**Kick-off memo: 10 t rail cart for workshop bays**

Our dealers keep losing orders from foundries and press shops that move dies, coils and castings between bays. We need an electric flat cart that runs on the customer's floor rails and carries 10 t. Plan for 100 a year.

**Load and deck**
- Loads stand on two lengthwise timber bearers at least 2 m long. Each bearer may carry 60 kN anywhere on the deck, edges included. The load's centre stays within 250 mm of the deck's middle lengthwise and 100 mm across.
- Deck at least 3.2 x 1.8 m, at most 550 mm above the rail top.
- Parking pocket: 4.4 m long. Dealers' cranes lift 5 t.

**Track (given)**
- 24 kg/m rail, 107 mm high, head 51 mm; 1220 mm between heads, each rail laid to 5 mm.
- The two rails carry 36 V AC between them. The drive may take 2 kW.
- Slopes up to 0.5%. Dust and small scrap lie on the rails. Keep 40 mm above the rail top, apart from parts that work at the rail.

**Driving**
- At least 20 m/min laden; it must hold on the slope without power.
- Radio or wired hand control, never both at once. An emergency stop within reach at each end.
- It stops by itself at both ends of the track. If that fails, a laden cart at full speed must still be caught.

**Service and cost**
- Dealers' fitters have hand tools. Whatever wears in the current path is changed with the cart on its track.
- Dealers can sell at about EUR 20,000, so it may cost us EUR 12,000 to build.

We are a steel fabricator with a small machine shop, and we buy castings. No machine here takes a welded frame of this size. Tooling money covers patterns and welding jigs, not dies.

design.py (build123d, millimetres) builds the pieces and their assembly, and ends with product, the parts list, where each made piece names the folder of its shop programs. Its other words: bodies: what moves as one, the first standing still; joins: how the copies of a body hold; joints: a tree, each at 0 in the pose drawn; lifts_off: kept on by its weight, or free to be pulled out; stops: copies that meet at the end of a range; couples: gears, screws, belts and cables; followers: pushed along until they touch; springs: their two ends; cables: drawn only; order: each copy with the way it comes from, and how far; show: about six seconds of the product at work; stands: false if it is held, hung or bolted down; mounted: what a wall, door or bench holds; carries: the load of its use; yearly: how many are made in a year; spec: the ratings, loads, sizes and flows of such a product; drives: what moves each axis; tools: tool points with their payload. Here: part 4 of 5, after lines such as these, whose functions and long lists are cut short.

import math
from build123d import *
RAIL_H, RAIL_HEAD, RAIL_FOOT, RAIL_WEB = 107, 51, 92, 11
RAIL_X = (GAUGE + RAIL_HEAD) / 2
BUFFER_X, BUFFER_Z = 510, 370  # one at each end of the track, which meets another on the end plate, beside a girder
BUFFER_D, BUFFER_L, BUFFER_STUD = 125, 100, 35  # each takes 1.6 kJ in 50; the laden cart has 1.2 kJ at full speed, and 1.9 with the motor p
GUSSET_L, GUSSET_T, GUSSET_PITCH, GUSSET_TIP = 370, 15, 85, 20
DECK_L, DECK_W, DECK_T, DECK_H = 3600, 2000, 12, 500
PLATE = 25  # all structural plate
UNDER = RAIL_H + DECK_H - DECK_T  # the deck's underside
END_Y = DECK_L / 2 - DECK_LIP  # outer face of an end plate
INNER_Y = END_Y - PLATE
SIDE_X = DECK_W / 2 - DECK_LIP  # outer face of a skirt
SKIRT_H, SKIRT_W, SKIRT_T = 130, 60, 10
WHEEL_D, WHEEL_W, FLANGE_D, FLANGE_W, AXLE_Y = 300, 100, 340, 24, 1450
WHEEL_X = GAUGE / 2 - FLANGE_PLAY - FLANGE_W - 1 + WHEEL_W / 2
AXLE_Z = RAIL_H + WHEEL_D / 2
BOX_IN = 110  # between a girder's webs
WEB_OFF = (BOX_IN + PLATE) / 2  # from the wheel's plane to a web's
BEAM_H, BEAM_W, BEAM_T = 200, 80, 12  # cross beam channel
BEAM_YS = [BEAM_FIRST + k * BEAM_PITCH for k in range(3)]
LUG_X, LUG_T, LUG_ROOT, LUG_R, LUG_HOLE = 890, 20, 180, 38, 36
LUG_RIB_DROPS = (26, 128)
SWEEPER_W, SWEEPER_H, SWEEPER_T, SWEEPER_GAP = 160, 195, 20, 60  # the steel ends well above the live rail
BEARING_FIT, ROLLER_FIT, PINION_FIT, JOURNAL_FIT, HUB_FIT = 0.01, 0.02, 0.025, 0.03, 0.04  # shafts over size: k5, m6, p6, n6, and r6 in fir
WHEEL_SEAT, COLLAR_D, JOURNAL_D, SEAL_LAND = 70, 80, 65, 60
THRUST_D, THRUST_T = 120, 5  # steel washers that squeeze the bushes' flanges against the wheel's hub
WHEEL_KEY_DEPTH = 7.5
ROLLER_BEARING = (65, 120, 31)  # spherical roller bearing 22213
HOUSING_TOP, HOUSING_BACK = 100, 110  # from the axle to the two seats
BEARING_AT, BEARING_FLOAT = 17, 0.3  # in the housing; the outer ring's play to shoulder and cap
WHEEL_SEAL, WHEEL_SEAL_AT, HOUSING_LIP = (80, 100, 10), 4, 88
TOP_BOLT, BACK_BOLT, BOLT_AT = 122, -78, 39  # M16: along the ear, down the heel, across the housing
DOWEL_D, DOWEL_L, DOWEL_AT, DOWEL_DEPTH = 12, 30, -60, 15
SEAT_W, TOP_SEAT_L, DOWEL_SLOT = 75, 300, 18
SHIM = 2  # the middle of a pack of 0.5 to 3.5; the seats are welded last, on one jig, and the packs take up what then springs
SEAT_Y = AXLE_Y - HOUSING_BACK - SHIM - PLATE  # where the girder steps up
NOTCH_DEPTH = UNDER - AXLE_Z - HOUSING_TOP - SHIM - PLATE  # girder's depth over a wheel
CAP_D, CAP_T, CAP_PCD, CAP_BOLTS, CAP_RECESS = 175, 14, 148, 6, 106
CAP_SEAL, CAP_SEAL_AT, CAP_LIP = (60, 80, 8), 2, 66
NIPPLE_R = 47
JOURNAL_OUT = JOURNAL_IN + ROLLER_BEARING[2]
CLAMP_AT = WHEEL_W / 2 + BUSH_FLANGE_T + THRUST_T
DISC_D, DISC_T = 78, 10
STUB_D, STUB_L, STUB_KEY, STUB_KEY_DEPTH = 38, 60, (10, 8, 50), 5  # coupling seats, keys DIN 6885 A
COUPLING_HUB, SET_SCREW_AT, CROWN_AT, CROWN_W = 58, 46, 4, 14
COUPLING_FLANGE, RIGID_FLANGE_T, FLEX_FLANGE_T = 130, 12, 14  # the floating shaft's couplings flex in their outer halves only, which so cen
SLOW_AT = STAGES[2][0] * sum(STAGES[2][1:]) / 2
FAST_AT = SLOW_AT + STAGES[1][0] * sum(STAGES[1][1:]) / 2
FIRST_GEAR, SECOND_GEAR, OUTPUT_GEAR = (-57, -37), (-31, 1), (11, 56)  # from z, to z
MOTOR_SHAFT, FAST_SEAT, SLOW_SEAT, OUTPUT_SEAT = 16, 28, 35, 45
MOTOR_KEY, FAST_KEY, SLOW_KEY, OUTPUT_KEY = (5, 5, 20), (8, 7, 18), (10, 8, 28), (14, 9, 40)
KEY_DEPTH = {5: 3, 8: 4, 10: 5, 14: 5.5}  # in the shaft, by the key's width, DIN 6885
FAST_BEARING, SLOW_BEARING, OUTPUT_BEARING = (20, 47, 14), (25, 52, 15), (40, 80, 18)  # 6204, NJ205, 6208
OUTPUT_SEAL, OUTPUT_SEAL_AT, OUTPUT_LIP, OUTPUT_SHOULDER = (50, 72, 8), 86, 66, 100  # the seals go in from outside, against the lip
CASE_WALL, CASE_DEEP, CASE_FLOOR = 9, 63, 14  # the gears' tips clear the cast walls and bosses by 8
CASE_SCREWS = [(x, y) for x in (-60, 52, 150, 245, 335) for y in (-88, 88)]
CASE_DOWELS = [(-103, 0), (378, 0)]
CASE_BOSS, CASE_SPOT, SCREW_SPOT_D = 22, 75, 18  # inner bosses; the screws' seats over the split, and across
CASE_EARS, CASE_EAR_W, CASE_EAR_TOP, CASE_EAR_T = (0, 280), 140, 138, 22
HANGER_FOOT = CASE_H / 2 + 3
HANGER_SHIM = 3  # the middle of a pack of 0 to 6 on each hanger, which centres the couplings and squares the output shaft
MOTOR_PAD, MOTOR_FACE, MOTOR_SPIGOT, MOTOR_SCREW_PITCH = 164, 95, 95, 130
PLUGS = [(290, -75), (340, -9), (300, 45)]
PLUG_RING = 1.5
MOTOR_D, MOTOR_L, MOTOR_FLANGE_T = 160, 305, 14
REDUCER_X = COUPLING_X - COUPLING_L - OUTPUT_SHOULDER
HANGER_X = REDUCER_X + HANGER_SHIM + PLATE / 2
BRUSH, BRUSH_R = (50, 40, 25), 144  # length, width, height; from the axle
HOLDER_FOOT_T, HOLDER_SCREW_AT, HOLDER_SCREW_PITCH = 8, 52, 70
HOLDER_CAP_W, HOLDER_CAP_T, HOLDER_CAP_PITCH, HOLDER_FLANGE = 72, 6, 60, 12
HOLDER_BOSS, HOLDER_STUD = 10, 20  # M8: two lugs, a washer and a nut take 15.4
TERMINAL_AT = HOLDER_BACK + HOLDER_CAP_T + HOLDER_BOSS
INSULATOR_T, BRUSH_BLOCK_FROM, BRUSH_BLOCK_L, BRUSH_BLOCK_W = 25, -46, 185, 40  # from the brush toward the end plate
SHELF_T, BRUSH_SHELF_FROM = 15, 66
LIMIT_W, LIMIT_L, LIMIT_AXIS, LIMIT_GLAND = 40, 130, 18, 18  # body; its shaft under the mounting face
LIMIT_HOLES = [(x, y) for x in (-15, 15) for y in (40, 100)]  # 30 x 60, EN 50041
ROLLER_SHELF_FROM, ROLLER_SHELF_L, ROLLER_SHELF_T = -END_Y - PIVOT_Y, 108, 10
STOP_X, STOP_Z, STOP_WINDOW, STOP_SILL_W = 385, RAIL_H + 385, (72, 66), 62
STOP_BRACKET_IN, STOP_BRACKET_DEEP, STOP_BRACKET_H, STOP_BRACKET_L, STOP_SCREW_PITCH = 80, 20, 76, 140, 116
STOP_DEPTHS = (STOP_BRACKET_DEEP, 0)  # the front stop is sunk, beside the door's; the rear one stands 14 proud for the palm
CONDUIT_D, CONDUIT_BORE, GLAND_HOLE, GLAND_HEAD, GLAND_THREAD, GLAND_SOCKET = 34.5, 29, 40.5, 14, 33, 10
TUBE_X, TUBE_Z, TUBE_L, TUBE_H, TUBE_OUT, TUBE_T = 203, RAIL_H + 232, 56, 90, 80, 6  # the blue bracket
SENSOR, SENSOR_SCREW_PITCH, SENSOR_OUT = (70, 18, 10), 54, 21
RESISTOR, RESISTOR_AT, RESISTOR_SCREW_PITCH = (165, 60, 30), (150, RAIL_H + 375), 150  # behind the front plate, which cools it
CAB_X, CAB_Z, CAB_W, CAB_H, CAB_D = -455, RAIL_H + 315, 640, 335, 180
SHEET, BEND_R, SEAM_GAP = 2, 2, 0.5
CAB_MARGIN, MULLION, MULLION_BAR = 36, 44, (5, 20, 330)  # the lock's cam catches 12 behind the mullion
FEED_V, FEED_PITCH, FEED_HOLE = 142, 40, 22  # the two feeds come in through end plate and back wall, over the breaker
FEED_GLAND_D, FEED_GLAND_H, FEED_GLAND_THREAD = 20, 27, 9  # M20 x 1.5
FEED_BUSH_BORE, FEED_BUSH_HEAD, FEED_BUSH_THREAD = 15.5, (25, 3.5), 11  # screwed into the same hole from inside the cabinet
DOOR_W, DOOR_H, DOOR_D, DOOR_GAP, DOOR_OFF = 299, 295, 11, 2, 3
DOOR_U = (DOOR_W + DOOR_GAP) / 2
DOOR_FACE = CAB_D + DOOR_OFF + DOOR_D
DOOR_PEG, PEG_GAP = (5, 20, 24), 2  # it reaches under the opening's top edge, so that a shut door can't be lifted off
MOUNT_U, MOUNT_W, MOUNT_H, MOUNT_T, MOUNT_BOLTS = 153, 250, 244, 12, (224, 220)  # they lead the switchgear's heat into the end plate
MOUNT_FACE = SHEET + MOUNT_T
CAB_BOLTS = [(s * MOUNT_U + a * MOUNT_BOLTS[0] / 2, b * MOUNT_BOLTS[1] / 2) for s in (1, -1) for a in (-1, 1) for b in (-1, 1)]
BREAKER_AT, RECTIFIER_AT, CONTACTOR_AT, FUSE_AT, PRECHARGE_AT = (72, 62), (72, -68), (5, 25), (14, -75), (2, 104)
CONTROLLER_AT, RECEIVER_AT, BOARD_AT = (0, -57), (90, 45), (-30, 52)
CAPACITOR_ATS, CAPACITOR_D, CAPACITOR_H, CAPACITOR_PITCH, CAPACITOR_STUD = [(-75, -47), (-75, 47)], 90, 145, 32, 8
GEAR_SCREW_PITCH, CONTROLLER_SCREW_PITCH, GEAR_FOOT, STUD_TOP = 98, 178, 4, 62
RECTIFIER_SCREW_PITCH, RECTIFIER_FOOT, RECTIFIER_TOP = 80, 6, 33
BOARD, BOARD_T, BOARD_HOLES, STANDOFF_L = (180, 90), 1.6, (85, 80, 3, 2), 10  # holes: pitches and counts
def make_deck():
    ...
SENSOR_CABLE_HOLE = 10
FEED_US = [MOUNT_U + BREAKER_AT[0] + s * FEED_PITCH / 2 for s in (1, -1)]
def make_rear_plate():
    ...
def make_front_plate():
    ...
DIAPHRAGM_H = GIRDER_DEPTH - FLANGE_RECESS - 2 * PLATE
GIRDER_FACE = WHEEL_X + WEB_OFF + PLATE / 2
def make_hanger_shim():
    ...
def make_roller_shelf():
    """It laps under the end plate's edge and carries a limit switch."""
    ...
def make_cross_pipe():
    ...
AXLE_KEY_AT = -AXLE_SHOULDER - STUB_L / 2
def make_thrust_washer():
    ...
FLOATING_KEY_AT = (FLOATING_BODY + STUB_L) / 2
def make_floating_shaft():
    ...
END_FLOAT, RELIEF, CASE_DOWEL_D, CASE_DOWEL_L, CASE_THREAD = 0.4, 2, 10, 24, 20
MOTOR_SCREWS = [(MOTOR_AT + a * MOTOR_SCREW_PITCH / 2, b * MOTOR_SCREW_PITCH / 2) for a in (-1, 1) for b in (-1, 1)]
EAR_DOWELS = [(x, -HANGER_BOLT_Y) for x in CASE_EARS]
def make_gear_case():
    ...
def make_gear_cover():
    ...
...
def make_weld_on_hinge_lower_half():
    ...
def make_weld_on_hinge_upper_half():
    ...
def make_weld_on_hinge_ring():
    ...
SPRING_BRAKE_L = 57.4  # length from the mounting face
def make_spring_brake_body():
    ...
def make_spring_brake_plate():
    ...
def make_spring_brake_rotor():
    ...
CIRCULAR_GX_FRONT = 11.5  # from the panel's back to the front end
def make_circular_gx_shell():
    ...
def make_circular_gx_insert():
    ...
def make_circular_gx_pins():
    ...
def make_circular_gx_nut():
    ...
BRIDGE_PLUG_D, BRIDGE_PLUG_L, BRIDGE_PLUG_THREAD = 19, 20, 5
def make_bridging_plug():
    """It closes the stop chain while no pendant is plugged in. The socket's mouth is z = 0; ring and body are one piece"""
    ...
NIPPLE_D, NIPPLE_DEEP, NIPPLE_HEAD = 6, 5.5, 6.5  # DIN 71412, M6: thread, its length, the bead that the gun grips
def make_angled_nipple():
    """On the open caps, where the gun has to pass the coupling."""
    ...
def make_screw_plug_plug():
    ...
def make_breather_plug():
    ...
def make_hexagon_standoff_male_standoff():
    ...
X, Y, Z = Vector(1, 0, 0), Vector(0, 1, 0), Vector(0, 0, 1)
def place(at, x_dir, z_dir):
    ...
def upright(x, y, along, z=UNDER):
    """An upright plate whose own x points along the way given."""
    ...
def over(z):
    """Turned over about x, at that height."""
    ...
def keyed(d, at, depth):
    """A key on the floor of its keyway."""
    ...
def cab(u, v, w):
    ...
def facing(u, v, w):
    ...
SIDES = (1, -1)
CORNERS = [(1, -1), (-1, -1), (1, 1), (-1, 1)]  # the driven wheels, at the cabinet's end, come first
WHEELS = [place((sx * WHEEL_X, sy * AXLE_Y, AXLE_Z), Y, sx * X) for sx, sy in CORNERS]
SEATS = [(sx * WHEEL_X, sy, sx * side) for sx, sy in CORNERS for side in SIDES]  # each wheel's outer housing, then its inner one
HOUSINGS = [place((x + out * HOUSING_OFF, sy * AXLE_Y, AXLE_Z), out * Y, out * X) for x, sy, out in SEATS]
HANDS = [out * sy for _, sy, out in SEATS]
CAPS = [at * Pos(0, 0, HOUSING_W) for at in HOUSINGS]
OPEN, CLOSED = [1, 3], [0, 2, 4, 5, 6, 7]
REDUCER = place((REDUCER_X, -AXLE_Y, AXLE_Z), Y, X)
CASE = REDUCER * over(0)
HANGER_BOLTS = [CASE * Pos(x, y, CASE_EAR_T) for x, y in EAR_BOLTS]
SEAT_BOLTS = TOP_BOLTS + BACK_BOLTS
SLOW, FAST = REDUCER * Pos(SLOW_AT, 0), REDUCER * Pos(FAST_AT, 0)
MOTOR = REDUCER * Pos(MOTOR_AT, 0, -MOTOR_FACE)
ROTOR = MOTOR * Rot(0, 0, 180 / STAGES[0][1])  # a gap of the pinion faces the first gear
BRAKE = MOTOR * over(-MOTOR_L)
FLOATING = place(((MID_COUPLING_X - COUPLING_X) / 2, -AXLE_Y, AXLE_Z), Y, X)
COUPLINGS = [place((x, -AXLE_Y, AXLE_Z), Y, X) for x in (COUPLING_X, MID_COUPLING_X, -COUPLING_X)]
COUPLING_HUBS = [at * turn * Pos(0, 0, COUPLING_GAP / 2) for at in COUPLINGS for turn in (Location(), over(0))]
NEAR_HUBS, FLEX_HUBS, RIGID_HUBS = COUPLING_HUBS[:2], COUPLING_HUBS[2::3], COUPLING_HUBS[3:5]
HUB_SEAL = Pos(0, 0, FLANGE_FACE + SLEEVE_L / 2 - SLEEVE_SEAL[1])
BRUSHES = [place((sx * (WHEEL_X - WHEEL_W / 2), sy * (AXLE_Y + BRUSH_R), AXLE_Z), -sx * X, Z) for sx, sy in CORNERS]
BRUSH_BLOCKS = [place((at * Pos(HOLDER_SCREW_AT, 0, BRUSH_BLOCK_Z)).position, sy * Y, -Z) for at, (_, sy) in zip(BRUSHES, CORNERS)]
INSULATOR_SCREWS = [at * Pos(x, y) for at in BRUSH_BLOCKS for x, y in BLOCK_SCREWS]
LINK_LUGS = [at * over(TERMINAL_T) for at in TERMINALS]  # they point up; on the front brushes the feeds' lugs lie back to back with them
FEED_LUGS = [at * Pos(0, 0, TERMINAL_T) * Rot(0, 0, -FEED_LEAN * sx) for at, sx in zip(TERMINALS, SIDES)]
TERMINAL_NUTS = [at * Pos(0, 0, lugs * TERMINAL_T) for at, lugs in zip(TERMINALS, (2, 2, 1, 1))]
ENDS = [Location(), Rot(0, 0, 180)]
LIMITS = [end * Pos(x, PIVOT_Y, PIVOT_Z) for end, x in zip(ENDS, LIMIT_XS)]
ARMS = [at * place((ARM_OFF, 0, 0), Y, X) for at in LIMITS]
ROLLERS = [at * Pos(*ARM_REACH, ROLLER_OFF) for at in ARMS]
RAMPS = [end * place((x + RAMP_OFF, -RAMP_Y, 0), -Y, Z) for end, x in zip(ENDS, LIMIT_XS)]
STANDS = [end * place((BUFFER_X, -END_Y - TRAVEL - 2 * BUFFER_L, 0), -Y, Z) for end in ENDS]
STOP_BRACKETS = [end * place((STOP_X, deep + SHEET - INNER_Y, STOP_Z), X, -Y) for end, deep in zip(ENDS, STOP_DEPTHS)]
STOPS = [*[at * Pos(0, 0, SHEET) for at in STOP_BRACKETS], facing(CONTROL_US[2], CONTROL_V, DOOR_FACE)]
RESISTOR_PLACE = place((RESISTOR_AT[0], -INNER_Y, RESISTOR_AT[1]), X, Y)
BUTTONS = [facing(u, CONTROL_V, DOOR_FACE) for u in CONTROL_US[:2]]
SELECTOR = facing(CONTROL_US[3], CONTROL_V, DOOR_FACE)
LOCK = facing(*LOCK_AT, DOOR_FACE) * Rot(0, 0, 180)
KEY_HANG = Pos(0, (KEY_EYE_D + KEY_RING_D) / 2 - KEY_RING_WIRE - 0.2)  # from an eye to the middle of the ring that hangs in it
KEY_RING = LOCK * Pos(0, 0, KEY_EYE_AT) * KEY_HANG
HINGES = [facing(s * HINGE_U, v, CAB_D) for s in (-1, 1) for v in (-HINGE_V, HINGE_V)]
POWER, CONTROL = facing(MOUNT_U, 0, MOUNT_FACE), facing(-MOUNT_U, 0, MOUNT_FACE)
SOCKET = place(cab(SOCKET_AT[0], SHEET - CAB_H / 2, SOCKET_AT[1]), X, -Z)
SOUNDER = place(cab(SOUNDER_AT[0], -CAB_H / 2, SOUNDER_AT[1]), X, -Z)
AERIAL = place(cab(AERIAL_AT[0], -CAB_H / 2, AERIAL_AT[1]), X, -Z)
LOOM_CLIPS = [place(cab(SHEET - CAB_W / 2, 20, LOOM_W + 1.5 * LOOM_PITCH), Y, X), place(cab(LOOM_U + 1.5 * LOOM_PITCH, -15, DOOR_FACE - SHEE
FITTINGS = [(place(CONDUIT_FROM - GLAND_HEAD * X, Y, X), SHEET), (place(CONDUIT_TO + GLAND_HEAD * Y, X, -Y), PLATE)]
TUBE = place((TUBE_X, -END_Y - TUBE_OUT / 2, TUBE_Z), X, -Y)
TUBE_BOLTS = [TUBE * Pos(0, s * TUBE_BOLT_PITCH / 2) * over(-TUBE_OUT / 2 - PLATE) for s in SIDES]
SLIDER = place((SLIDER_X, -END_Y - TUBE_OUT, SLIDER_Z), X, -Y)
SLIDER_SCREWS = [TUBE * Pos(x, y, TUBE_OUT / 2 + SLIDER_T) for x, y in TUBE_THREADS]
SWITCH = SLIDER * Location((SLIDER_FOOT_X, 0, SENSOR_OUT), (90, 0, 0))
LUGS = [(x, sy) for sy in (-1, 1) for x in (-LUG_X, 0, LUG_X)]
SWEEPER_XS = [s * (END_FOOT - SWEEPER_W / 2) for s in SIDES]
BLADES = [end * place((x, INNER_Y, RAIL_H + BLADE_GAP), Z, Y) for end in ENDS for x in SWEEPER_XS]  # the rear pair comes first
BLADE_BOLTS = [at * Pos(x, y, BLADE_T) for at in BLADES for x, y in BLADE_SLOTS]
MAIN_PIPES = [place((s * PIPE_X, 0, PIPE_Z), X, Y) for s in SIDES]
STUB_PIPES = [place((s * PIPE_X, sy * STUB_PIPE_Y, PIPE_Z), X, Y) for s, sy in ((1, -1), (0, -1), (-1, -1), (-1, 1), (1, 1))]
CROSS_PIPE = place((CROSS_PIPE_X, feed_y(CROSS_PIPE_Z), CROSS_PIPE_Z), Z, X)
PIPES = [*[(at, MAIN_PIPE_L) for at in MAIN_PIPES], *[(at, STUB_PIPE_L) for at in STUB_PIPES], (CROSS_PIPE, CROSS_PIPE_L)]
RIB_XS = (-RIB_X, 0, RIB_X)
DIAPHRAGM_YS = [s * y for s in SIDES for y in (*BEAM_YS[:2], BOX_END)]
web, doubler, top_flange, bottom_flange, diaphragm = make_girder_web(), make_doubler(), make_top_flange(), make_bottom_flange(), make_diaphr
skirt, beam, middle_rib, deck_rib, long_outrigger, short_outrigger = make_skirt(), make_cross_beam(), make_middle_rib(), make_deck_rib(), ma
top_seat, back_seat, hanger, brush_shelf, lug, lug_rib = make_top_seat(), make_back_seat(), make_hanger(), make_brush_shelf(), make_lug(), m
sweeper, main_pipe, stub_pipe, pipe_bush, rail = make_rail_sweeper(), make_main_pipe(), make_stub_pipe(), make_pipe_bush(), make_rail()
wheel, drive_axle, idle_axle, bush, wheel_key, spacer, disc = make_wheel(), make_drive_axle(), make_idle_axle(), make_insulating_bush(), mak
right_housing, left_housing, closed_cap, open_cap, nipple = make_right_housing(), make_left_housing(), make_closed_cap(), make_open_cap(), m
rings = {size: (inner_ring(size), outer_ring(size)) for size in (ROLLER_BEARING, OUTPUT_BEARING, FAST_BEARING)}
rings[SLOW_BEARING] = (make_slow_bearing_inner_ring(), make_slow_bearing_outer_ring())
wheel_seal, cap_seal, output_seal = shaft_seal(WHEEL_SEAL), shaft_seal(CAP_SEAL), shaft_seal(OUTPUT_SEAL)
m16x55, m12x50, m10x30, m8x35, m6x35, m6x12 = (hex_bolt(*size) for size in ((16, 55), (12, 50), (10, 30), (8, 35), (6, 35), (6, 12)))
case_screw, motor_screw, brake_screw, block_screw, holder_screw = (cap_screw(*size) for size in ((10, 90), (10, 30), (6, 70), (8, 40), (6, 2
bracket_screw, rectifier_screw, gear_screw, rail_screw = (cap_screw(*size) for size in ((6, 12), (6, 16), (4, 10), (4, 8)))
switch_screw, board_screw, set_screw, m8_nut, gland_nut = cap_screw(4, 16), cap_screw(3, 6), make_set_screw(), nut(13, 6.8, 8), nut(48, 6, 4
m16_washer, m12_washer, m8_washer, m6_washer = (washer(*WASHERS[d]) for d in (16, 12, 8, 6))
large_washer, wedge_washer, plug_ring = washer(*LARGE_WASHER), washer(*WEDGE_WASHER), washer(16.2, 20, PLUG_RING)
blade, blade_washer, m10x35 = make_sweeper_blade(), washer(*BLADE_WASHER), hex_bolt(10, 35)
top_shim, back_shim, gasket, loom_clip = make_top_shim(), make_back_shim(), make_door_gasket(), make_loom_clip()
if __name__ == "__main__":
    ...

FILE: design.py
    housing_dowel, case_dowel, stub_key, plug = dowel(DOWEL_D, DOWEL_L), dowel(CASE_DOWEL_D, CASE_DOWEL_L), parallel_key(STUB_KEY), make_screw_plug_plug()
    thrust_washer, hanger_shim, coupling_hub, sleeve_seal = make_thrust_washer(), make_hanger_shim(), make_coupling_hub(), make_coupling_seal()
    flex_sleeve, rigid_hub, flange_screw, seal_sleeve = make_flex_sleeve(), make_rigid_hub(), cap_screw(8, 25), make_seal_sleeve()
    brush, holder, holder_cap, brush_spring, brush_block, terminal = make_carbon_brush(), make_brush_holder(), make_holder_cap(), make_brush_spring(), make_brush_insulator(), make_cable_lug()
    roller_shelf, limit_switch, arm, roller, ramp = make_roller_shelf(), make_limit_switch(), make_roller_arm(), make_limit_roller(), make_trip_ramp()
    buffer_foot, buffer_post, gusset, buffer = make_buffer_foot(), make_buffer_post(), make_buffer_gusset(), make_buffer()
    limit_screw, resistor_screw, capacitor, peg = cap_screw(5, 50), cap_screw(5, 12), make_link_capacitor(), make_door_peg()
    standoff, fitting, lock_key = make_hexagon_standoff_male_standoff(), make_conduit_fitting(), make_cam_lock_key()
    feed_gland, feed_bush = make_feed_gland(), make_feed_bush()
    stop_body, stop_head, stop_nut, stop_contacts = make_emergency_stop_body(), make_emergency_stop_head(), make_emergency_stop_nut(), make_emergency_stop_contacts()
    barrel, button, button_nut, button_blocks = make_industrial_push_button_barrel(), make_industrial_push_button_button(), make_industrial_push_button_nut(), make_industrial_push_button_blocks()
    hinge_pin, hinge_ring, hinge_socket = make_weld_on_hinge_lower_half(), make_weld_on_hinge_ring(), make_weld_on_hinge_upper_half()
    halves = [REDUCER * Pos(0, 0, CASE_DEEP), REDUCER * over(-CASE_DEEP)]  # the bearing seats in cover and case
    assembly = Compound(children=[
        *[Pos(s * RAIL_X, 0) * rail for s in SIDES],  # Rail
        *[at * ramp for at in RAMPS],  # Trip ramp
        *[at * buffer_foot for at in STANDS],  # Buffer foot
        *[at * upright(PLATE / 2, 0, Y, PLATE) * buffer_post for at in STANDS],  # Buffer post
        *[at * upright(PLATE, s * GUSSET_PITCH / 2, X, PLATE) * gusset for at in STANDS for s in SIDES],  # Buffer gusset
        *[at * place((0, 0, BUFFER_Z), Y, -X) * buffer for at in STANDS],  # Buffer
        *[end * place((BUFFER_X, -END_Y, BUFFER_Z), X, -Y) * buffer for end in ENDS],  # Buffer
        Pos(0, 0, UNDER + DECK_T / 2) * make_deck(),  # Deck-1
        upright(0, PLATE / 2 - END_Y, X) * make_front_plate(),  # Front plate-1
        upright(0, END_Y - PLATE / 2, -X) * make_rear_plate(),  # Rear plate-1
        *[place((s * SIDE_X, 0, UNDER - SKIRT_H / 2), -s * Z, Y) * skirt for s in SIDES],  # Skirt
        *[upright(s * (WHEEL_X + side * WEB_OFF), 0, Y) * web for side in (-1, 1) for s in SIDES],  # Girder web
        *[place((s * WHEEL_X, 0, UNDER - PLATE / 2), Y, Z) * top_flange for s in SIDES],  # Top flange
        *[place((s * WHEEL_X, 0, UNDER - 1.5 * PLATE - DIAPHRAGM_H), Y, Z) * bottom_flange for s in SIDES],  # Bottom flange
        *[upright(s * WHEEL_X, y, X, UNDER - PLATE - DIAPHRAGM_H / 2) * diaphragm for s in SIDES for y in DIAPHRAGM_YS],  # Diaphragm
        *[upright(sx * (GIRDER_FACE + PLATE / 2), 0, sy * Y) * doubler for sx, sy in CORNERS],  # Doubler
        *[place((0, s * y, UNDER - BEAM_H / 2), -s * Z, X) * beam for y in BEAM_YS for s in (-1, 1)],  # Cross beam
        *[upright(x, 0, Y) * middle_rib for x in RIB_XS],  # Middle rib
        *[upright(x, s * y, s * Y) * deck_rib for y in BEAM_YS for s in (-1, 1) for x in RIB_XS],  # Deck rib
        *[upright(sx * GIRDER_FACE, sy * BEAM_YS[0], sx * X) * long_outrigger for sx, sy in CORNERS],  # Long outrigger
        *[upright(sx * (GIRDER_FACE + PLATE), sy * y, sx * X) * short_outrigger for y in BEAM_YS[1:] for sx, sy in CORNERS],  # Short outrigger
        *[place((x + out * (BOX_IN + SEAT_W) / 2, sy * SEAT_Y, UNDER - NOTCH_DEPTH - PLATE / 2), sy * Y, -sy * out * Z) * top_seat for x, sy, out in SEATS],  # Top seat
        *[place((x + out * (BOX_IN + SEAT_W) / 2, sy * (SEAT_Y + PLATE / 2), AXLE_Z + HOUSING_TOP + SHIM), -Z, -out * Y) * back_seat for x, sy, out in SEATS],  # Back seat
        *[upright(HANGER_X, x - AXLE_Y, Y) * hanger for x in CASE_EARS],  # Hanger
        *[at * Pos(0, 0, -INSULATOR_T - SHELF_T / 2) * brush_shelf for at in BRUSH_BLOCKS],  # Brush shelf
        *[at * Pos(0, 0, LIMIT_AXIS + ROLLER_SHELF_T / 2) * roller_shelf for at in LIMITS],  # Roller shelf
        *[upright(x, sy * END_Y, sy * Y) * lug for x, sy in LUGS],  # Lug
        *[place((x + s * LUG_T / 2, sy * END_Y, UNDER - drop), s * X, s * sy * Z) * lug_rib for x, sy in LUGS for s in SIDES for drop in LUG_RIB_DROPS],  # Lug rib
        *[end * upright(x, INNER_Y - SWEEPER_T / 2, X, RAIL_H + SWEEPER_GAP + SWEEPER_H / 2) * sweeper for end in ENDS for x in SWEEPER_XS],  # Rail sweeper
        *[at * blade for at in BLADES],  # Sweeper blade
        *[at * blade_washer for at in BLADE_BOLTS],  # Blade washer
        *[at * Pos(0, 0, BLADE_WASHER[2]) * m10x35 for at in BLADE_BOLTS],  # Blade bolt
        *[at * main_pipe for at in MAIN_PIPES],  # Main pipe
        *[at * stub_pipe for at in STUB_PIPES],  # Stub pipe
        CROSS_PIPE * make_cross_pipe(),  # Cross pipe-1
        *[at * end * pipe_bush for at, length in PIPES for end in (Pos(0, 0, length / 2), over(-length / 2))],  # Pipe bush
        *[at * wheel for at in WHEELS],  # Wheel
        *[at * drive_axle for at in WHEELS[:2]],  # Drive axle
        *[at * idle_axle for at in WHEELS[2:]],  # Idle axle
        *[at * turn * bush for at in WHEELS for turn in (Pos(0, 0, -WHEEL_W / 2), over(WHEEL_W / 2))],  # Insulating bush
        *[at * keyed(WHEEL_SEAT, 0, WHEEL_KEY_DEPTH) * wheel_key for at in WHEELS],  # Insulating key
        *[at * turn * Pos(0, 0, CLAMP_AT - THRUST_T) * thrust_washer for at in WHEELS for turn in (over(0), Location())],  # Thrust washer
        *[at * Pos(0, 0, CLAMP_AT) * spacer for at in WHEELS],  # Axle spacer
        *[at * Pos(0, 0, JOURNAL_OUT) * disc for at in WHEELS],  # End disc
        *[at * Pos(0, 0, JOURNAL_OUT + DISC_T) * wedge_washer for at in WHEELS],  # Axle washer
        *[at * Pos(0, 0, JOURNAL_OUT + DISC_T + WEDGE_WASHER[2]) * m10x30 for at in WHEELS],  # Axle bolt
        *[at * right_housing for at, hand in zip(HOUSINGS, HANDS) if hand > 0],  # Right housing
        *[at * left_housing for at, hand in zip(HOUSINGS, HANDS) if hand < 0],  # Left housing
        *[at * Pos(0, 0, WHEEL_SEAL_AT) * wheel_seal for at in HOUSINGS],  # Housing seal
        *[at * Pos(0, 0, BEARING_AT) * rings[ROLLER_BEARING][0] for at in HOUSINGS],  # Wheel bearing inner ring
        *[at * Pos(0, 0, BEARING_AT) * rings[ROLLER_BEARING][1] for at in HOUSINGS],  # Wheel bearing outer ring
        *[CAPS[k] * closed_cap for k in CLOSED],  # Closed cap
        *[CAPS[k] * open_cap for k in OPEN],  # Open cap
        *[CAPS[k] * over(CAP_SEAL_AT + CAP_SEAL[2]) * cap_seal for k in OPEN],  # Cap seal
        *[at * hole * Pos(0, 0, CAP_T) * m10x30 for at in CAPS for hole in PolarLocations(CAP_PCD / 2, CAP_BOLTS).local_locations],  # Cap bolt
        *[CAPS[k] * Pos(0, NIPPLE_R, CAP_T) * nipple for k in CLOSED],  # Grease nipple
        *[CAPS[k] * Pos(0, NIPPLE_R, CAP_T) * Rot(0, 0, 90) * make_angled_nipple() for k in OPEN],  # Angled nipple
        *[at * Location((hand * DOWEL_AT, HOUSING_TOP - DOWEL_DEPTH + 2, BOLT_AT), (-90, 0, 0)) * housing_dowel for at, hand in zip(HOUSINGS[::2], HANDS[::2])],  # Housing dowel
        *[at * place((0, HOUSING_TOP + SHIM / 2, 0), hand * X, -hand * Y) * top_shim for at, hand in zip(HOUSINGS, HANDS)],  # Top shim
        *[at * place((-hand * (HOUSING_BACK + SHIM / 2), 0, 0), Y, X) * back_shim for at, hand in zip(HOUSINGS, HANDS)],  # Back shim
        *[at * m16_washer for at in SEAT_BOLTS],  # Seat washer
        *[at * Pos(0, 0, WASHERS[16][2]) * m16x55 for at in SEAT_BOLTS],  # Seat bolt
        *[CASE * Pos(x, y, 2 - DOWEL_DEPTH - HANGER_SHIM) * housing_dowel for x, y in EAR_DOWELS],  # Hanger dowel
        *[upright(REDUCER_X + HANGER_SHIM / 2, x - AXLE_Y, Y, AXLE_Z + HANGER_FOOT) * hanger_shim for x in CASE_EARS],  # Hanger shim
        *[at * m12_washer for at in HANGER_BOLTS],  # Hanger washer
        *[at * Pos(0, 0, WASHERS[12][2]) * m12x50 for at in HANGER_BOLTS],  # Hanger bolt
        CASE * make_gear_case(),  # Gear case-1
        REDUCER * make_gear_cover(),  # Gear cover-1
        *[REDUCER * Pos(x, y, -CASE_DOWEL_L / 2) * case_dowel for x, y in CASE_DOWELS],  # Case dowel
        *[REDUCER * Pos(x, y, CASE_SPOT) * case_screw for x, y in CASE_SCREWS],  # Case screw
        *[REDUCER * Pos(x, y, CASE_SPOT) * plug_ring for x, y in PLUGS],  # Plug ring
        *[REDUCER * Pos(x, y, CASE_SPOT + PLUG_RING) * plug for x, y in PLUGS[:2]],  # Oil plug
        REDUCER * Pos(*PLUGS[2], CASE_SPOT + PLUG_RING) * make_breather_plug(),  # Breather plug-1
        *[at * over(OUTPUT_SEAL_AT + OUTPUT_SEAL[2] - CASE_DEEP) * output_seal for at in halves],  # Output seal
        *[at * Pos(0, 0, OUTPUT_BEARING[2]) * seal_sleeve for at in halves],  # Seal sleeve
        *[at * rings[OUTPUT_BEARING][0] for at in halves],  # Output bearing inner ring
        *[at * rings[OUTPUT_BEARING][1] for at in halves],  # Output bearing outer ring
        *[at * Pos(SLOW_AT, 0) * rings[SLOW_BEARING][0] for at in halves],  # Slow bearing inner ring
        *[at * Pos(SLOW_AT, 0) * rings[SLOW_BEARING][1] for at in halves],  # Slow bearing outer ring
        *[at * Pos(FAST_AT, 0) * rings[FAST_BEARING][0] for at in halves],  # Fast bearing inner ring
        *[at * Pos(FAST_AT, 0) * rings[FAST_BEARING][1] for at in halves],  # Fast bearing outer ring
        REDUCER * make_output_shaft(),  # Output shaft-1
        REDUCER * Pos(0, 0, OUTPUT_GEAR[0]) * make_output_gear(),  # Output gear-1
        REDUCER * keyed(OUTPUT_SEAT, sum(OUTPUT_GEAR) / 2, KEY_DEPTH[OUTPUT_KEY[0]]) * parallel_key(OUTPUT_KEY),  # Output key-1
        REDUCER * Pos(0, 0, OUTPUT_GEAR[1]) * make_output_spacer(),  # Output spacer-1
        SLOW * make_slow_shaft(),  # Slow shaft-1
        SLOW * Pos(0, 0, SECOND_GEAR[0]) * make_second_gear(),  # Second gear-1
        SLOW * keyed(SLOW_SEAT, sum(SECOND_GEAR) / 2, KEY_DEPTH[SLOW_KEY[0]]) * parallel_key(SLOW_KEY),  # Slow key-1
        SLOW * over(SECOND_GEAR[0]) * circlip(*SLOW_CIRCLIP),  # Circlip-1
        FAST * make_fast_shaft(),  # Fast shaft-1
        FAST * Pos(0, 0, FIRST_GEAR[0]) * make_first_gear(),  # First gear-1
        FAST * keyed(FAST_SEAT, sum(FIRST_GEAR) / 2, KEY_DEPTH[FAST_KEY[0]]) * parallel_key(FAST_KEY),  # Fast key-1
        FAST * Pos(0, 0, -CASE_DEEP) * make_fast_spacer(),  # Fast spacer-1
        MOTOR * make_motor_stator(),  # Motor stator-1
        ROTOR * make_motor_rotor(),  # Motor rotor-1
        ROTOR * Pos(0, 0, PINION_SEAT[0]) * make_motor_pinion(),  # Motor pinion-1
        ROTOR * Pos(0, 0, PINION_SEAT[1]) * circlip(*PINION_CIRCLIP),  # Pinion circlip-1
        ROTOR * keyed(MOTOR_SHAFT, sum(PINION_SEAT) / 2, KEY_DEPTH[MOTOR_KEY[0]]) * parallel_key(MOTOR_KEY),  # Motor key-1
        *[CASE * Pos(x, y, MOTOR_FACE + MOTOR_FLANGE_T) * motor_screw for x, y in MOTOR_SCREWS],  # Motor screw
        BRAKE * make_spring_brake_body(),  # Brake body-1
        BRAKE * make_spring_brake_plate(),  # Brake plate-1
        ROTOR * over(-MOTOR_L) * Rot(0, 0, -90) * make_spring_brake_rotor(),  # Brake disc-1
        ROTOR * keyed(20, sum(BRAKE_SEAT) / 2, BRAKE_KEY_DEPTH) * parallel_key(BRAKE_KEY),  # Brake key-1
        ROTOR * over(BRAKE_SEAT[1]) * circlip(*BRAKE_CIRCLIP),  # Brake circlip-1
        *[MOTOR * Pos(x, y) * over(-MOTOR_L - SPRING_BRAKE_L) * brake_screw for x, y in BRAKE_THREADS],  # Brake screw
        FLOATING * make_floating_shaft(),  # Floating shaft-1
        *[at * keyed(STUB_D, AXLE_KEY_AT, STUB_KEY_DEPTH) * stub_key for at in WHEELS[:2]],  # Coupling key
        *[REDUCER * keyed(STUB_D, s * OUTPUT_STUB_KEY_AT, STUB_KEY_DEPTH) * stub_key for s in SIDES],  # Coupling key
        *[FLOATING * keyed(STUB_D, s * FLOATING_KEY_AT, STUB_KEY_DEPTH) * stub_key for s in SIDES],  # Coupling key
        *[at * coupling_hub for at in NEAR_HUBS],  # Coupling hub
        *[at * HUB_SEAL * sleeve_seal for at in NEAR_HUBS],  # Coupling seal
        COUPLINGS[0] * make_coupling_sleeve(),  # Coupling sleeve-1
        *[at * coupling_hub for at in FLEX_HUBS],  # Flex hub
        *[at * HUB_SEAL * sleeve_seal for at in FLEX_HUBS],  # Flex seal
        *[at * flex_sleeve for at in FLEX_HUBS],  # Flex sleeve
        *[at * rigid_hub for at in RIGID_HUBS],  # Rigid hub
        *[at * Pos(x, y, FLANGE_FACE + RIGID_FLANGE_T) * flange_screw for at in RIGID_HUBS for x, y in FLANGE_SCREWS],  # Flange screw
        *[at * Location((0, (COUPLING_HUB + HUB_FIT) / 2, SET_SCREW_AT), (-90, 0, 0)) * set_screw for at in COUPLING_HUBS],  # Coupling screw
        *[at * brush for at in BRUSHES],  # Carbon brush
        *[at * holder for at in BRUSHES],  # Brush holder
        *[at * Location((BRUSH[0], 0, 0), (0, 90, 0)) * brush_spring for at in BRUSHES],  # Brush spring
        *[at * holder_cap for at in BRUSHES],  # Holder cap
        *[at * Location((x + HOLDER_CAP_T, y, 0), (0, 90, 0)) * switch_screw for at in BRUSHES for x, y in HOLDER_CAP_SCREWS],  # Holder cap screw
        *[at * terminal for at in LINK_LUGS + FEED_LUGS],  # Cable lug
        *[at * m8_washer for at in TERMINAL_NUTS],  # Terminal washer
        *[at * Pos(0, 0, WASHERS[8][2]) * m8_nut for at in TERMINAL_NUTS],  # Terminal nut
        *[at * brush_block for at in BRUSH_BLOCKS],  # Brush insulator
        *[at * Pos(x, y, HOLDER_FOOT_T) * holder_screw for at in BRUSH_BLOCKS for x, y in HOLDER_SCREWS],  # Holder screw
        *[at * large_washer for at in INSULATOR_SCREWS],  # Insulator washer
        *[at * Pos(0, 0, LARGE_WASHER[2]) * block_screw for at in INSULATOR_SCREWS],  # Insulator screw
        *[at * limit_switch for at in LIMITS],  # Limit switch
        *[at * arm for at in ARMS],  # Roller arm
        *[at * roller for at in ROLLERS],  # Limit roller
        *[at * Pos(x, y) * over(LIMIT_AXIS - LIMIT_W) * limit_screw for at in LIMITS for x, y in LIMIT_HOLES],  # Limit screw
        RESISTOR_PLACE * make_brake_resistor(),  # Brake resistor-1
        *[RESISTOR_PLACE * Pos(s * RESISTOR_SCREW_PITCH / 2, 0, 2) * resistor_screw for s in SIDES],  # Resistor screw
        STOP_BRACKETS[0] * make_stop_bracket(),  # Stop bracket-1
        Pos(STOP_X, STOP_BRACKET_DEEP - INNER_Y, STOP_Z - STOP_WINDOW[1] / 2 + SEAM_GAP) * make_stop_sill(),  # Stop sill-1
        STOP_BRACKETS[1] * make_stop_plate(),  # Stop plate-1
        *[at * Pos(s * STOP_SCREW_PITCH / 2, 0) * over(deep) * bracket_screw for at, deep in zip(STOP_BRACKETS, STOP_DEPTHS) for s in SIDES],  # Bracket screw
        *[at * stop_body for at in STOPS],  # Emergency stop body
        *[at * stop_head for at in STOPS],  # Emergency stop head
        *[at * stop_nut for at in STOPS],  # Emergency stop nut
        *[at * stop_contacts for at in STOPS],  # Emergency stop contacts
        TUBE * make_sensor_bracket(),  # Sensor bracket-1
        *[at * m6_washer for at in TUBE_BOLTS],  # Sensor bracket washer
        *[at * Pos(0, 0, WASHERS[6][2]) * m6x35 for at in TUBE_BOLTS],  # Sensor bracket bolt
        TUBE * Pos(0, 0, TUBE_T - TUBE_OUT / 2) * make_plug_box(),  # Plug box-1
        TUBE * Location((0, -TUBE_H / 2, PLUG_BOX_AT), (90, 0, 0)) * cable_bush(SENSOR_CABLE_HOLE, TUBE_T),  # Sensor bush-1
        SLIDER * make_sensor_slider(),  # Sensor slider-1
        *[at * m6_washer for at in SLIDER_SCREWS],  # Slider washer
        *[at * Pos(0, 0, WASHERS[6][2]) * m6x12 for at in SLIDER_SCREWS],  # Slider bolt
        SWITCH * make_position_switch(),  # Position switch-1
        *[SWITCH * Pos(s * SENSOR_SCREW_PITCH / 2, 0, SENSOR[2]) * switch_screw for s in SIDES],  # Switch screw
        facing(0, 0, 0) * make_cabinet(),  # Cabinet-1
        facing(0, 0, CAB_D - SHEET) * make_cabinet_front(),  # Cabinet front-1
        place(cab(0, 0, CAB_D - SHEET - MULLION_BAR[1] / 2), X, Z) * make_mullion_bar(),  # Mullion bar-1
        *[facing(u, v, MOUNT_FACE) * m8_washer for u, v in CAB_BOLTS],  # Cabinet washer
        *[facing(u, v, MOUNT_FACE + WASHERS[8][2]) * m8x35 for u, v in CAB_BOLTS],  # Cabinet bolt

        POWER * Pos(0, 0, -MOUNT_T) * make_power_plate(),  # Power plate-1
        CONTROL * Pos(0, 0, -MOUNT_T) * make_control_plate(),  # Control plate-1
        POWER * Pos(*BREAKER_AT) * make_din_rail(),  # Breaker rail-1
        *[POWER * Pos(x, y, 1) * rail_screw for x, y in RAIL_SCREWS],  # Rail screw
        POWER * Pos(*BREAKER_AT) * make_breaker(),  # Circuit breaker-1
        POWER * Pos(*RECTIFIER_AT) * make_rectifier(),  # Rectifier-1
        *[POWER * Pos(x, y, RECTIFIER_FOOT) * rectifier_screw for x, y in RECTIFIER_SCREWS],  # Rectifier screw
        POWER * Pos(*CONTACTOR_AT) * make_contactor(),  # Contactor-1
        POWER * Pos(*FUSE_AT) * make_supply_fuse(),  # Supply fuse-1
        POWER * Pos(*PRECHARGE_AT) * make_precharge_resistor(),  # Precharge resistor-1
        *[POWER * Pos(*at) * capacitor for at in CAPACITOR_ATS],  # Link capacitor
        CONTROL * Pos(*CONTROLLER_AT) * make_motor_controller(),  # Motor controller-1
        CONTROL * Pos(*RECEIVER_AT) * make_radio_receiver(),  # Radio receiver-1
        *[POWER * Pos(x, y, GEAR_FOOT) * gear_screw for x, y in POWER_SCREWS],  # Switchgear screw
        *[CONTROL * Pos(x, y, GEAR_FOOT) * gear_screw for x, y in CONTROL_SCREWS],  # Switchgear screw
        *[CONTROL * Pos(x, y) * standoff for x, y in BOARD_POSTS],  # Standoff
        CONTROL * Pos(*BOARD_AT, STANDOFF_L) * make_interlock_board(),  # Interlock board-1
        *[CONTROL * Pos(x, y, STANDOFF_L + BOARD_T) * board_screw for x, y in BOARD_POSTS],  # Board screw
        SOCKET * make_circular_gx_shell(),  # Pendant socket shell-1
        SOCKET * make_circular_gx_insert(),  # Pendant socket insert-1
        SOCKET * make_circular_gx_pins(),  # Pendant socket pins-1
        SOCKET * make_circular_gx_nut(),  # Pendant socket nut-1
        SOCKET * Pos(0, 0, CIRCULAR_GX_FRONT) * make_bridging_plug(),  # Bridging plug-1
        SOUNDER * make_sounder(),  # Sounder-1
        SOUNDER * over(-SHEET) * nut(27, 5, 22),  # Sounder nut-1
        AERIAL * make_aerial(),  # Aerial-1
        AERIAL * over(-SHEET) * nut(17, 5, 12),  # Aerial nut-1
        *[facing(s * MOUNT_U, 0, CAB_D) * gasket for s in (-1, 1)],  # Door gasket
        *[at * loom_clip for at in LOOM_CLIPS],  # Loom clip
        place(cab(-DOOR_U, 0, DOOR_FACE), X, Y) * make_left_door(),  # Left door-1
        place(cab(DOOR_U, 0, DOOR_FACE), X, Y) * make_right_door(),  # Right door-1
        facing(0, 0, CAB_D + DOOR_OFF - SHEET) * make_door_lip(),  # Door lip-1
        *[place(cab(s * DOOR_U, (OPENING[1] - DOOR_PEG[1]) / 2 - PEG_GAP, DOOR_FACE - SHEET), X, Y) * peg for s in (-1, 1)],  # Door peg
        *[at * hinge_pin for at in HINGES],  # Hinge pin
        *[at * hinge_ring for at in HINGES],  # Hinge ring
        *[at * hinge_socket for at in HINGES],  # Hinge socket
        LOCK * make_cam_lock_barrel(),  # Lock barrel-1
        LOCK * make_cam_lock_plug(),  # Lock plug-1
        LOCK * make_cam_lock_nut(),  # Lock nut-1
        *[at * lock_key for at in (LOCK, KEY_RING * KEY_HANG * Rot(90, 0, 0) * Pos(0, 0, -KEY_EYE_AT))],  # Lock key
        KEY_RING * make_key_ring(),  # Key ring-1
        *[at * barrel for at in BUTTONS],  # Button barrel
        BUTTONS[0] * button,  # Stop button-1
        BUTTONS[1] * button,  # Start button-1
        *[at * button_nut for at in BUTTONS],  # Button nut
        *[at * button_blocks for at in BUTTONS],  # Button contacts
        SELECTOR * make_selector_switch_head(),  # Selector head-1
        SELECTOR * make_selector_switch_handle(),  # Selector handle-1
        SELECTOR * make_selector_switch_nut(),  # Selector nut-1
        SELECTOR * make_selector_switch_contacts(),  # Selector contacts-1
        *[at * fitting for at, _ in FITTINGS],  # Conduit fitting
        *[at * over(-wall) * gland_nut for at, wall in FITTINGS],  # Fitting nut
        *[place(cab(u, FEED_V, -PLATE), X, Y) * feed_gland for u in FEED_US],  # Feed gland
        *[facing(u, FEED_V, SHEET) * feed_bush for u in FEED_US],  # Feed bush
        FITTINGS[1][0] * make_conduit_collar(),  # Conduit collar-1
        Pos(CONDUIT_FROM) * make_conduit(),  # Conduit-1
    ])


# The product

YELLOW, DARK, GREY, BLUE = "#fbb900 paint", "#2b302c paint", "#565c5a paint", "#1f5fb4 paint"
S235, C45, GEAR_STEEL, DC01, LAMINATE = "mild steel S235", "steel C45", "case-hardening steel 16MnCr5", "steel DC01", "phenolic laminate"
STAINLESS, ALUMINIUM = "stainless steel 304", "aluminium 6061-T6"
MADE = {
    (S235, YELLOW): ["Deck", "Front plate", "Rear plate", "Skirt", "Lug", "Lug rib", "Rail sweeper"],
    (S235, DARK): ["Girder web", "Top flange", "Bottom flange", "Diaphragm", "Doubler", "Cross beam", "Middle rib", "Deck rib", "Long outrigger",
        "Short outrigger", "Top seat", "Back seat", "Hanger", "Brush shelf", "Roller shelf", "Main pipe", "Stub pipe", "Cross pipe"],
    (S235, BLUE): ["Sensor bracket"],
    (S235, "#c8281e paint"): ["Trip ramp", "Buffer foot", "Buffer post", "Buffer gusset"],
    ("structural steel S355", BLUE): ["Sensor slider"],
    (STAINLESS, "stainless steel"): ["Top shim", "Back shim", "Hanger shim"],
    ("structural steel S355", "zinc steel"): ["Thrust washer"],
    (S235, GREY): ["Mullion bar", "Door peg"],
    ("alloy steel 42CrMo4", DARK): ["Wheel"],
    (C45, "steel"): ["Drive axle", "Idle axle", "Floating shaft", "Axle spacer", "End disc", "Fast spacer", "Output spacer"],
    (GEAR_STEEL, "steel"): ["Motor pinion", "First gear", "Second gear", "Output gear", "Fast shaft", "Slow shaft", "Output shaft", "Seal sleeve"],
    ("ductile iron", DARK): ["Right housing", "Left housing", "Closed cap", "Open cap"],
    ("cast iron", DARK): ["Gear case", "Gear cover"],
    (LAMINATE, "#5a3a1e plastic"): ["Insulating bush", "Insulating key", "Brush insulator"],
    (LAMINATE, "#e0b020 plastic"): ["Sweeper blade"],
    ("spring steel", "steel"): ["Brush spring"],
    (DC01, GREY): ["Cabinet", "Cabinet front", "Left door", "Right door", "Door lip"],
    (DC01, BLUE): ["Stop bracket", "Stop sill", "Stop plate"],
    (ALUMINIUM, "aluminium"): ["Power plate", "Control plate"],
    ("FR4", "green plastic"): ["Interlock board"],
}
# Screws without a wedge washer are set with threadlocker; the reducer's split and the motor's flange take a liquid gasket.
FASTENERS = {
    "ISO4017 M16x55": ["Seat bolt"],
    "ISO4017 M12x50": ["Hanger bolt"],
    "ISO4017 M10x35": ["Blade bolt"],
    "ISO4017 M10x30": ["Cap bolt", "Axle bolt"],
    "ISO4017 M8x35": ["Cabinet bolt"],
    "ISO4017 M6x35": ["Sensor bracket bolt"],
    "ISO4017 M6x12": ["Slider bolt"],
    "ISO4026 M6x10": ["Coupling screw"],
    "ISO4032 M8": ["Terminal nut"],
    "ISO4762 M10x90": ["Case screw"],
    "ISO4762 M10x30": ["Motor screw"],
    "ISO4762 M8x40": ["Insulator screw"],
    "ISO4762 M8x25": ["Flange screw"],
    "ISO4762 M6x70": ["Brake screw"],
    "ISO4762 M6x20": ["Holder screw"],
    "ISO4762 M6x16": ["Rectifier screw"],
    "ISO4762 M6x12": ["Bracket screw"],
    "ISO4762 M5x50": ["Limit screw"],
    "ISO4762 M5x12": ["Resistor screw"],
    "ISO4762 M4x16": ["Switch screw", "Holder cap screw"],
    "ISO4762 M4x10": ["Switchgear screw"],
    "ISO4762 M4x8": ["Rail screw"],
    "ISO4762 M3x6": ["Board screw"],
    "ISO7089 M16": ["Seat washer"],
    "ISO7089 M12": ["Hanger washer"],
    "ISO7089 M8": ["Cabinet washer", "Terminal washer"],
    "ISO7089 M6": ["Slider washer", "Sensor bracket washer"],
    "ISO2338 12x30": ["Housing dowel", "Hanger dowel"],
    "ISO2338 10x24": ["Case dowel"],
    "BEARING 6204": ["Fast bearing inner ring", "Fast bearing outer ring"],
}
BLACKENED = ["Seat bolt", "Seat washer", "Cap bolt"]


def bought(name, material, finish, grams, *threads, **more):
    return {"bought": name, "material": material, "finish": finish, "grams": grams, **({"threads": list(threads)} if threads else {}), **more}


def thread(male, d, pitch, start, end, at=(0, 0)):
    return {"male": male, "d": d, "pitch": pitch, "from": [*at, start], "to": [*at, end]}


def key_entry(size):
    return bought("parallel key DIN6885 A {} x {} x {}, steel C45".format(*size), C45, "bright steel", round(math.prod(size) * 0.0075))


def seal_entry(size, grams):
    return bought("rotary shaft seal {} x {} x {}, type AS, nbr".format(*size), "rubber NBR", "black rubber", grams)


MOTOR_NAME = "DC traction motor 36 V 1.6 kW 1500 rpm, brushed, oil-tight flange"
BRAKE_NAME = "spring-applied brake 16 N m, 24 V, bore 20, 128 x 57.4, flange"
STOP_NAME = "emergency stop button 22 mm, 40 mm head, twist release, 1 NC"
BUTTON_NAME = "industrial push button 22 mm, momentary, flush, 1 NO + 1 NC"
SELECTOR_NAME = "panel selector switch 22 mm, 2 positions, maintained, 1 NO + 1 NC"
LOCK_NAME = "cam lock 19 x 16, cam 35, 2 keys, keyed alike"
HINGE_NAME = "weld-on bullet hinge 10 x 40, 12 kg a pair"
SOCKET_NAME = "GX aviation connector, 16 mm panel socket, 7 pins, 125 V, 5 A"
FITTING_NAME = "conduit fitting M40 x 1.5 for 34.5 mm conduit, with lock nut"
COUPLING_NAME = "continuous-sleeve gear coupling 1500 N m, bores 38, 95 x 126"
FLEX_RIGID_NAME = "flanged flex-rigid gear coupling 1000 N m, bores 38, 130 x 126"
SET_SCREW_THREAD = {"male": False, "d": 6, "pitch": 1, "from": [0, COUPLING_HUB / 2, SET_SCREW_AT], "to": [0, STUB_D / 2, SET_SCREW_AT]}
HOLDER_NAME = "brush holder 25 x 40, brass, with cap and M8 terminal stud"
LIMIT_NAME = "limit switch EN 50041, roller lever 95, nylon roller 50, 1 NC, positive opening, 24 V 3 A"
SOUNDER_NAME = "panel sounder 22 mm, 24 V 0.5 W"
BOUGHT = {
    "Rail": bought("light rail 24 kg/m GB/T 11264, 7.5 m", "steel C45", "#4a3c30 paint", 183500),
    "Buffer": bought("rubber crane buffer 125 x 100, 1.6 kJ, with stud M12", "rubber NR", "black rubber", 1800, thread(True, 12, 1.75, 0, -BUFFER_STUD)),
    "Wheel bearing inner ring": bought("spherical roller bearing 22213, 65 x 120 x 31", "bearing steel 100Cr6", "steel", 430),
    "Wheel bearing outer ring": bought("spherical roller bearing 22213, 65 x 120 x 31", "bearing steel 100Cr6", "steel", 1120),
    "Output bearing inner ring": bought("ball bearing 6208, 40 x 80 x 18", "bearing steel 100Cr6", "steel", 120),
    "Output bearing outer ring": bought("ball bearing 6208, 40 x 80 x 18", "bearing steel 100Cr6", "steel", 250),
    "Slow bearing inner ring": bought("cylindrical roller bearing NJ205, 25 x 52 x 15", "bearing steel 100Cr6", "steel", 38),
    "Slow bearing outer ring": bought("cylindrical roller bearing NJ205, 25 x 52 x 15", "bearing steel 100Cr6", "steel", 102),
    "Housing seal": seal_entry(WHEEL_SEAL, 55), "Cap seal": seal_entry(CAP_SEAL, 36), "Output seal": seal_entry(OUTPUT_SEAL, 36),
    "Output key": key_entry(OUTPUT_KEY), "Slow key": key_entry(SLOW_KEY), "Fast key": key_entry(FAST_KEY), "Motor key": key_entry(MOTOR_KEY),
    "Brake key": key_entry(BRAKE_KEY), "Coupling key": key_entry(STUB_KEY),
    "Circlip": bought("shaft circlip DIN 471 35 x 1.5, groove 33 x 1.6", "spring steel", "blackened spring steel", 4),
    "Pinion circlip": bought("shaft circlip DIN 471 16 x 1, groove 15.2 x 1.1", "spring steel", "blackened spring steel", 0.7),
    "Brake circlip": bought("shaft circlip DIN 471 20 x 1.2, groove 19 x 1.3", "spring steel", "blackened spring steel", 1.3),
    "Grease nipple": bought("grease nipple M6, DIN 71412 A, straight", "zinc steel", "zinc steel", 3.1, thread(True, NIPPLE_D, 1, -NIPPLE_DEEP, 0)),
    "Angled nipple": bought("grease nipple M6, DIN 71412 B, 45 degrees", "zinc steel", "zinc steel", 6.1, thread(True, NIPPLE_D, 1, -NIPPLE_DEEP, 0)),
    "Oil plug": bought("screw plug DIN908 M16x1.5, steel, hexagon socket 8", S235, "zinc steel", 22.3, thread(True, 16, 1.5, -2.25, -12)),
    "Breather plug": bought("breather plug M16x1.5 with valve, brass", "brass", "brass", 45, thread(True, 16, 1.5, 0, -12)),
    "Coupling hub": bought(COUPLING_NAME, C45, "blackened steel", 850, SET_SCREW_THREAD),
    "Coupling sleeve": bought(COUPLING_NAME, C45, "blackened steel", 1450),
    "Coupling seal": bought(COUPLING_NAME, "rubber NBR", "black rubber", 35),
    "Flex hub": bought(FLEX_RIGID_NAME, C45, "blackened steel", 850, SET_SCREW_THREAD),
    "Flex sleeve": bought(FLEX_RIGID_NAME, C45, "blackened steel", 1320,
        *[thread(False, 8, 1.25, FLANGE_FACE, FLANGE_FACE + FLEX_FLANGE_T, at) for at in FLANGE_SCREWS]),
    "Flex seal": bought(FLEX_RIGID_NAME, "rubber NBR", "black rubber", 35),
    "Rigid hub": bought(FLEX_RIGID_NAME, C45, "blackened steel", 1650, SET_SCREW_THREAD),
    "Plug ring": bought("flat sealing ring DIN 7603 16 x 20 x 1.5, copper, for M16", "copper, annealed", "copper", 1.44),
    "Axle washer": bought("wedge lock washer pair DIN 25201, 10.7 x 16.6 x 2.5", C45, "zinc steel", 2.2),
    "Motor stator": bought(MOTOR_NAME, "steel", DARK, 19000, *[thread(False, 6, 1, -MOTOR_L, 16 - MOTOR_L, at) for at in BRAKE_THREADS]),
    "Motor rotor": bought(MOTOR_NAME, "steel", "copper", 9000),
    "Brake body": bought(BRAKE_NAME, S235, "zinc steel", 2574), "Brake plate": bought(BRAKE_NAME, S235, "nitrided grey steel", 626),
    "Brake disc": bought(BRAKE_NAME, "steel hub, aluminium disc with linings", "black linings", 255),
    "Carbon brush": bought("copper-graphite carbon brush 25 x 40 x 50, 120 A, with copper lead", "carbon graphite", "black", 190),
    "Brush holder": bought(HOLDER_NAME, "brass", "brass", 790,
        *[{"male": False, "d": 4, "pitch": 0.7, "from": [x, y, 0], "to": [x - HOLDER_FLANGE, y, 0]} for x, y in HOLDER_CAP_SCREWS]),
    "Holder cap": bought(HOLDER_NAME, "brass", "brass", 150,
        {"male": True, "d": 8, "pitch": 1.25, "from": [TERMINAL_AT, 0, 0], "to": [TERMINAL_AT + HOLDER_STUD, 0, 0]}),
    "Cable lug": bought("compression cable lug DIN 46235, 35 mm2, M8", "copper, tinned", "tin", 29),
    "Limit switch": bought(LIMIT_NAME, "zinc die-cast", "black paint", 400),
    "Roller arm": bought(LIMIT_NAME, "zinc steel", "zinc steel", 150), "Limit roller": bought(LIMIT_NAME, "PA6", "#a39d5c plastic", 42),
    "Sensor bush": bought("snap-in cable bush for a hole of 10, wall 6, nylon", "PA6", "black plastic", 0.6),
    "Pipe bush": bought("push-on pipe end bush 35 x 26, TPE", "TPE", "black rubber", 5),
    "Insulator washer": bought("large washer ISO 7093, 8.4 x 24 x 2", S235, "zinc steel", 6.2),
    "Blade washer": bought("large washer ISO 7093, 10.5 x 30 x 2.5", S235, "zinc steel", 12.2),
    "Emergency stop body": bought(STOP_NAME, "pa6", "black plastic", 14, thread(True, 22, 1.5, -13, -0.5)),
    "Emergency stop head": bought(STOP_NAME, "pa6", "red plastic", 14),
    "Emergency stop nut": bought(STOP_NAME, "pa6", "grey plastic", 4, thread(False, 22, 1.5, -8, -2)),
    "Emergency stop contacts": bought(STOP_NAME, "pa6", "grey plastic", 17),
    "Button barrel": bought(BUTTON_NAME, "pa66", "chrome", 12, thread(True, 22, 1.5, -1, -14)),
    "Stop button": bought(BUTTON_NAME, "pc", "black plastic", 2.5), "Start button": bought(BUTTON_NAME, "pc", "#0e4a34 plastic", 2.5),
    "Button nut": bought(BUTTON_NAME, "pa66", "grey plastic", 3, thread(False, 22, 1.5, -2, -7)),
    "Button contacts": bought(BUTTON_NAME, "pa66", "grey plastic", 30),
    "Selector head": bought(SELECTOR_NAME, "pa6", "chrome", 12, thread(True, 22, 1.5, -2, -16)),
    "Selector handle": bought(SELECTOR_NAME, "pa6", "black plastic", 7),
    "Selector nut": bought(SELECTOR_NAME, "pa6", "grey plastic", 2.5, thread(False, 22, 1.5, -2, -7)),
    "Selector contacts": bought(SELECTOR_NAME, "pa6", "grey plastic", 31),
    "Lock barrel": bought(LOCK_NAME, "zinc die-cast", "chrome", 17.6, thread(True, 19, 1, 0, -16)),
    "Lock plug": bought(LOCK_NAME, "zinc die-cast, with a zinc steel cam", "zinc steel", 22.5),
    "Lock nut": bought(LOCK_NAME, "zinc steel", "zinc steel", 3.2, thread(False, 19, 1, -2, -5)),
    "Lock key": bought(LOCK_NAME, "brass, nickel-plated", "nickel", 7),
    "Key ring": bought("split ring 16, spring steel, nickel-plated", "spring steel", "nickel", 0.9),
    "Hinge pin": bought(HINGE_NAME, S235, GREY, 14.2), "Hinge ring": bought(HINGE_NAME, "brass", "brass", 0.47),
    "Hinge socket": bought(HINGE_NAME, S235, GREY, 9),
    "Pendant socket shell": bought(SOCKET_NAME, "zinc alloy, nickel plated", "nickel", 9.6, thread(True, 16, 1, 0, 11.5)),
    "Pendant socket insert": bought(SOCKET_NAME, "phenolic", "black plastic", 1.2),
    "Pendant socket pins": bought(SOCKET_NAME, "brass, silver plated", "brass", 0.8),
    "Pendant socket nut": bought(SOCKET_NAME, "brass, nickel plated", "nickel", 1.4, thread(False, 16, 1, 2, 4)),
    "Bridging plug": bought("GX aviation plug, 16 mm, 7 pins, closed back, pins 1 and 2 linked", "zinc alloy, nickel plated", "nickel", 14,
        thread(False, 16, 1, -BRIDGE_PLUG_THREAD, 0)),
    "Sounder": bought(SOUNDER_NAME, "pa6", "black plastic", 25, thread(True, 22, 1.5, 0, -14)),
    "Sounder nut": bought(SOUNDER_NAME, "pa6", "black plastic", 2, thread(False, 22, 1.5, 0, 5)),
    "Conduit fitting": bought(FITTING_NAME, "PA6", "black plastic", 36, thread(True, 40, 1.5, 0, -GLAND_THREAD)),
    "Fitting nut": bought(FITTING_NAME, "PA6", "black plastic", 5, thread(False, 40, 1.5, 0, 6)),
    "Conduit": bought("flexible conduit hose 34.5 x 29, TPE", "TPE", "black rubber", 70),
    "Feed gland": bought("cable gland M20 x 1.5, for 6 to 13 mm", "PA6", "grey plastic", 11, thread(True, FEED_GLAND_D, 1.5, 0, -FEED_GLAND_THREAD)),
    "Feed bush": bought("male conduit bush M20 x 1.5", "PA6", "black plastic", 3, thread(True, FEED_GLAND_D, 1.5, 0, -FEED_BUSH_THREAD)),
    "Conduit collar": bought("rubber sealing collar 72 x 54 x 5", "rubber EPDM", "black rubber", 9),
    "Circuit breaker": bought("circuit breaker, 2 poles, 100 A, curve C", "PA6-GF30 V0", "white plastic", 400),
    "Link capacitor": bought("electrolytic capacitor 68000 uF 100 V, 90 x 145, ripple 55 A at 55 C, screw terminals, with ring clamp", "aluminium",
        "blue plastic", 1250),
    "Precharge resistor": bought("aluminium-housed resistor 4.7 ohm 50 W", "aluminium", "aluminium", 45),
    "Supply fuse": bought("bolt-down fuse holder with slow fuse 5 A, 58 V DC", "PA6-GF30 V0", "black plastic", 35),
    "Brake resistor": bought("aluminium-housed brake resistor 1.5 ohm, 165 x 60 x 30, 2 kJ a stop", "aluminium", "aluminium", 450),
    "Rectifier": bought("bridge rectifier module MDQ150, 150 A 400 V, insulated base 94 x 54", "copper base, PBT case", "black plastic", 300),  # on heat paste
    "Breaker rail": bought("top-hat rail 35 x 7.5, EN 60715, 70 long", "steel DC01", "zinc steel", 25),
    "Aerial": bought("puck aerial 433 MHz, M12 stud, with coaxial lead and seal", "ABS", "black plastic", 45, thread(True, 12, 1, 0, -AERIAL_STUD)),
    "Aerial nut": bought("puck aerial 433 MHz, M12 stud, with coaxial lead and seal", "brass", "nickel", 5, thread(False, 12, 1, 0, 5)),
    "Door gasket": bought("self-adhesive soft foam seal 10 x 18", "foam", "black foam", 8),  # squeezed by a third, it presses with 65 N a door
    "Loom clip": bought("self-adhesive flat cable clamp 20 x 4", "PA6", "white plastic", 2),
    "Contactor": bought("DC contactor 150 A, coil 24 V 9 W, with 1 NC mirror contact", "PA6-GF30 V0", "black plastic", 520),
    "Motor controller": bought("four-quadrant DC motor controller, supply 24 to 63 V, 150 A, with brake chopper, and outputs for brake and contactor",
        "aluminium", "black paint", 1400),
    "Radio receiver": bought("radio remote control receiver 24 V 2 W, stop relay, 2 direction relays, 0 to 10 V output", "ABS", "orange plastic", 220),
    "Standoff": bought("male-female hexagon standoff M3 x 10 + 6, 5.5 across flats, brass", "brass", "brass", 2.23, thread(True, 3, 0.5, -0.75, -6),
        thread(False, 3, 0.5, STANDOFF_L, STANDOFF_L - 6)),
    "Position switch": bought("photoelectric position switch 24 V 0.1 A, flat, range 500", "PBT", "black plastic", 25),  # it reads marks on the floor
    "Plug box": bought("sensor plug box with M12 outlet, 24 V", "PBT", "black plastic", 45, thread(True, 12, 1.5, 0, -TUBE_T)),
}


def some(name, *numbers):
    return [f"{name}-{k}" for k in numbers]


def span(name, first, last):
    return some(name, *range(first, last + 1))


def nth(k, *names):
    return [f"{name}-{k}" for name in names]


def put(copies, way=None, travel=0, **more):
    return {"put": [copies] if isinstance(copies, str) else copies, **({"from": way, "travel": travel} if way else {}), **more}


def group(name, *steps):
    return {"group": name, "steps": list(steps)}


def joined(how, first, second):
    """Pairs the copies of two lists; a shorter list is spread evenly over the longer."""
    first, second = ([c] if isinstance(c, str) else c for c in (first, second))
    count = max(len(first), len(second))
    return [[first[k * len(first) // count], second[k * len(second) // count], how] for k in range(count)]


AXLES = ["Drive axle-1", "Drive axle-2", "Idle axle-1", "Idle axle-2"]
HOUSING_NAMES = [f"{'Right' if hand > 0 else 'Left'} housing-{k // 2 + 1}" for k, hand in enumerate(HANDS)]
CAP_NAMES = [f"Open cap-{OPEN.index(k) + 1}" if k in OPEN else f"Closed cap-{CLOSED.index(k) + 1}" for k in range(8)]
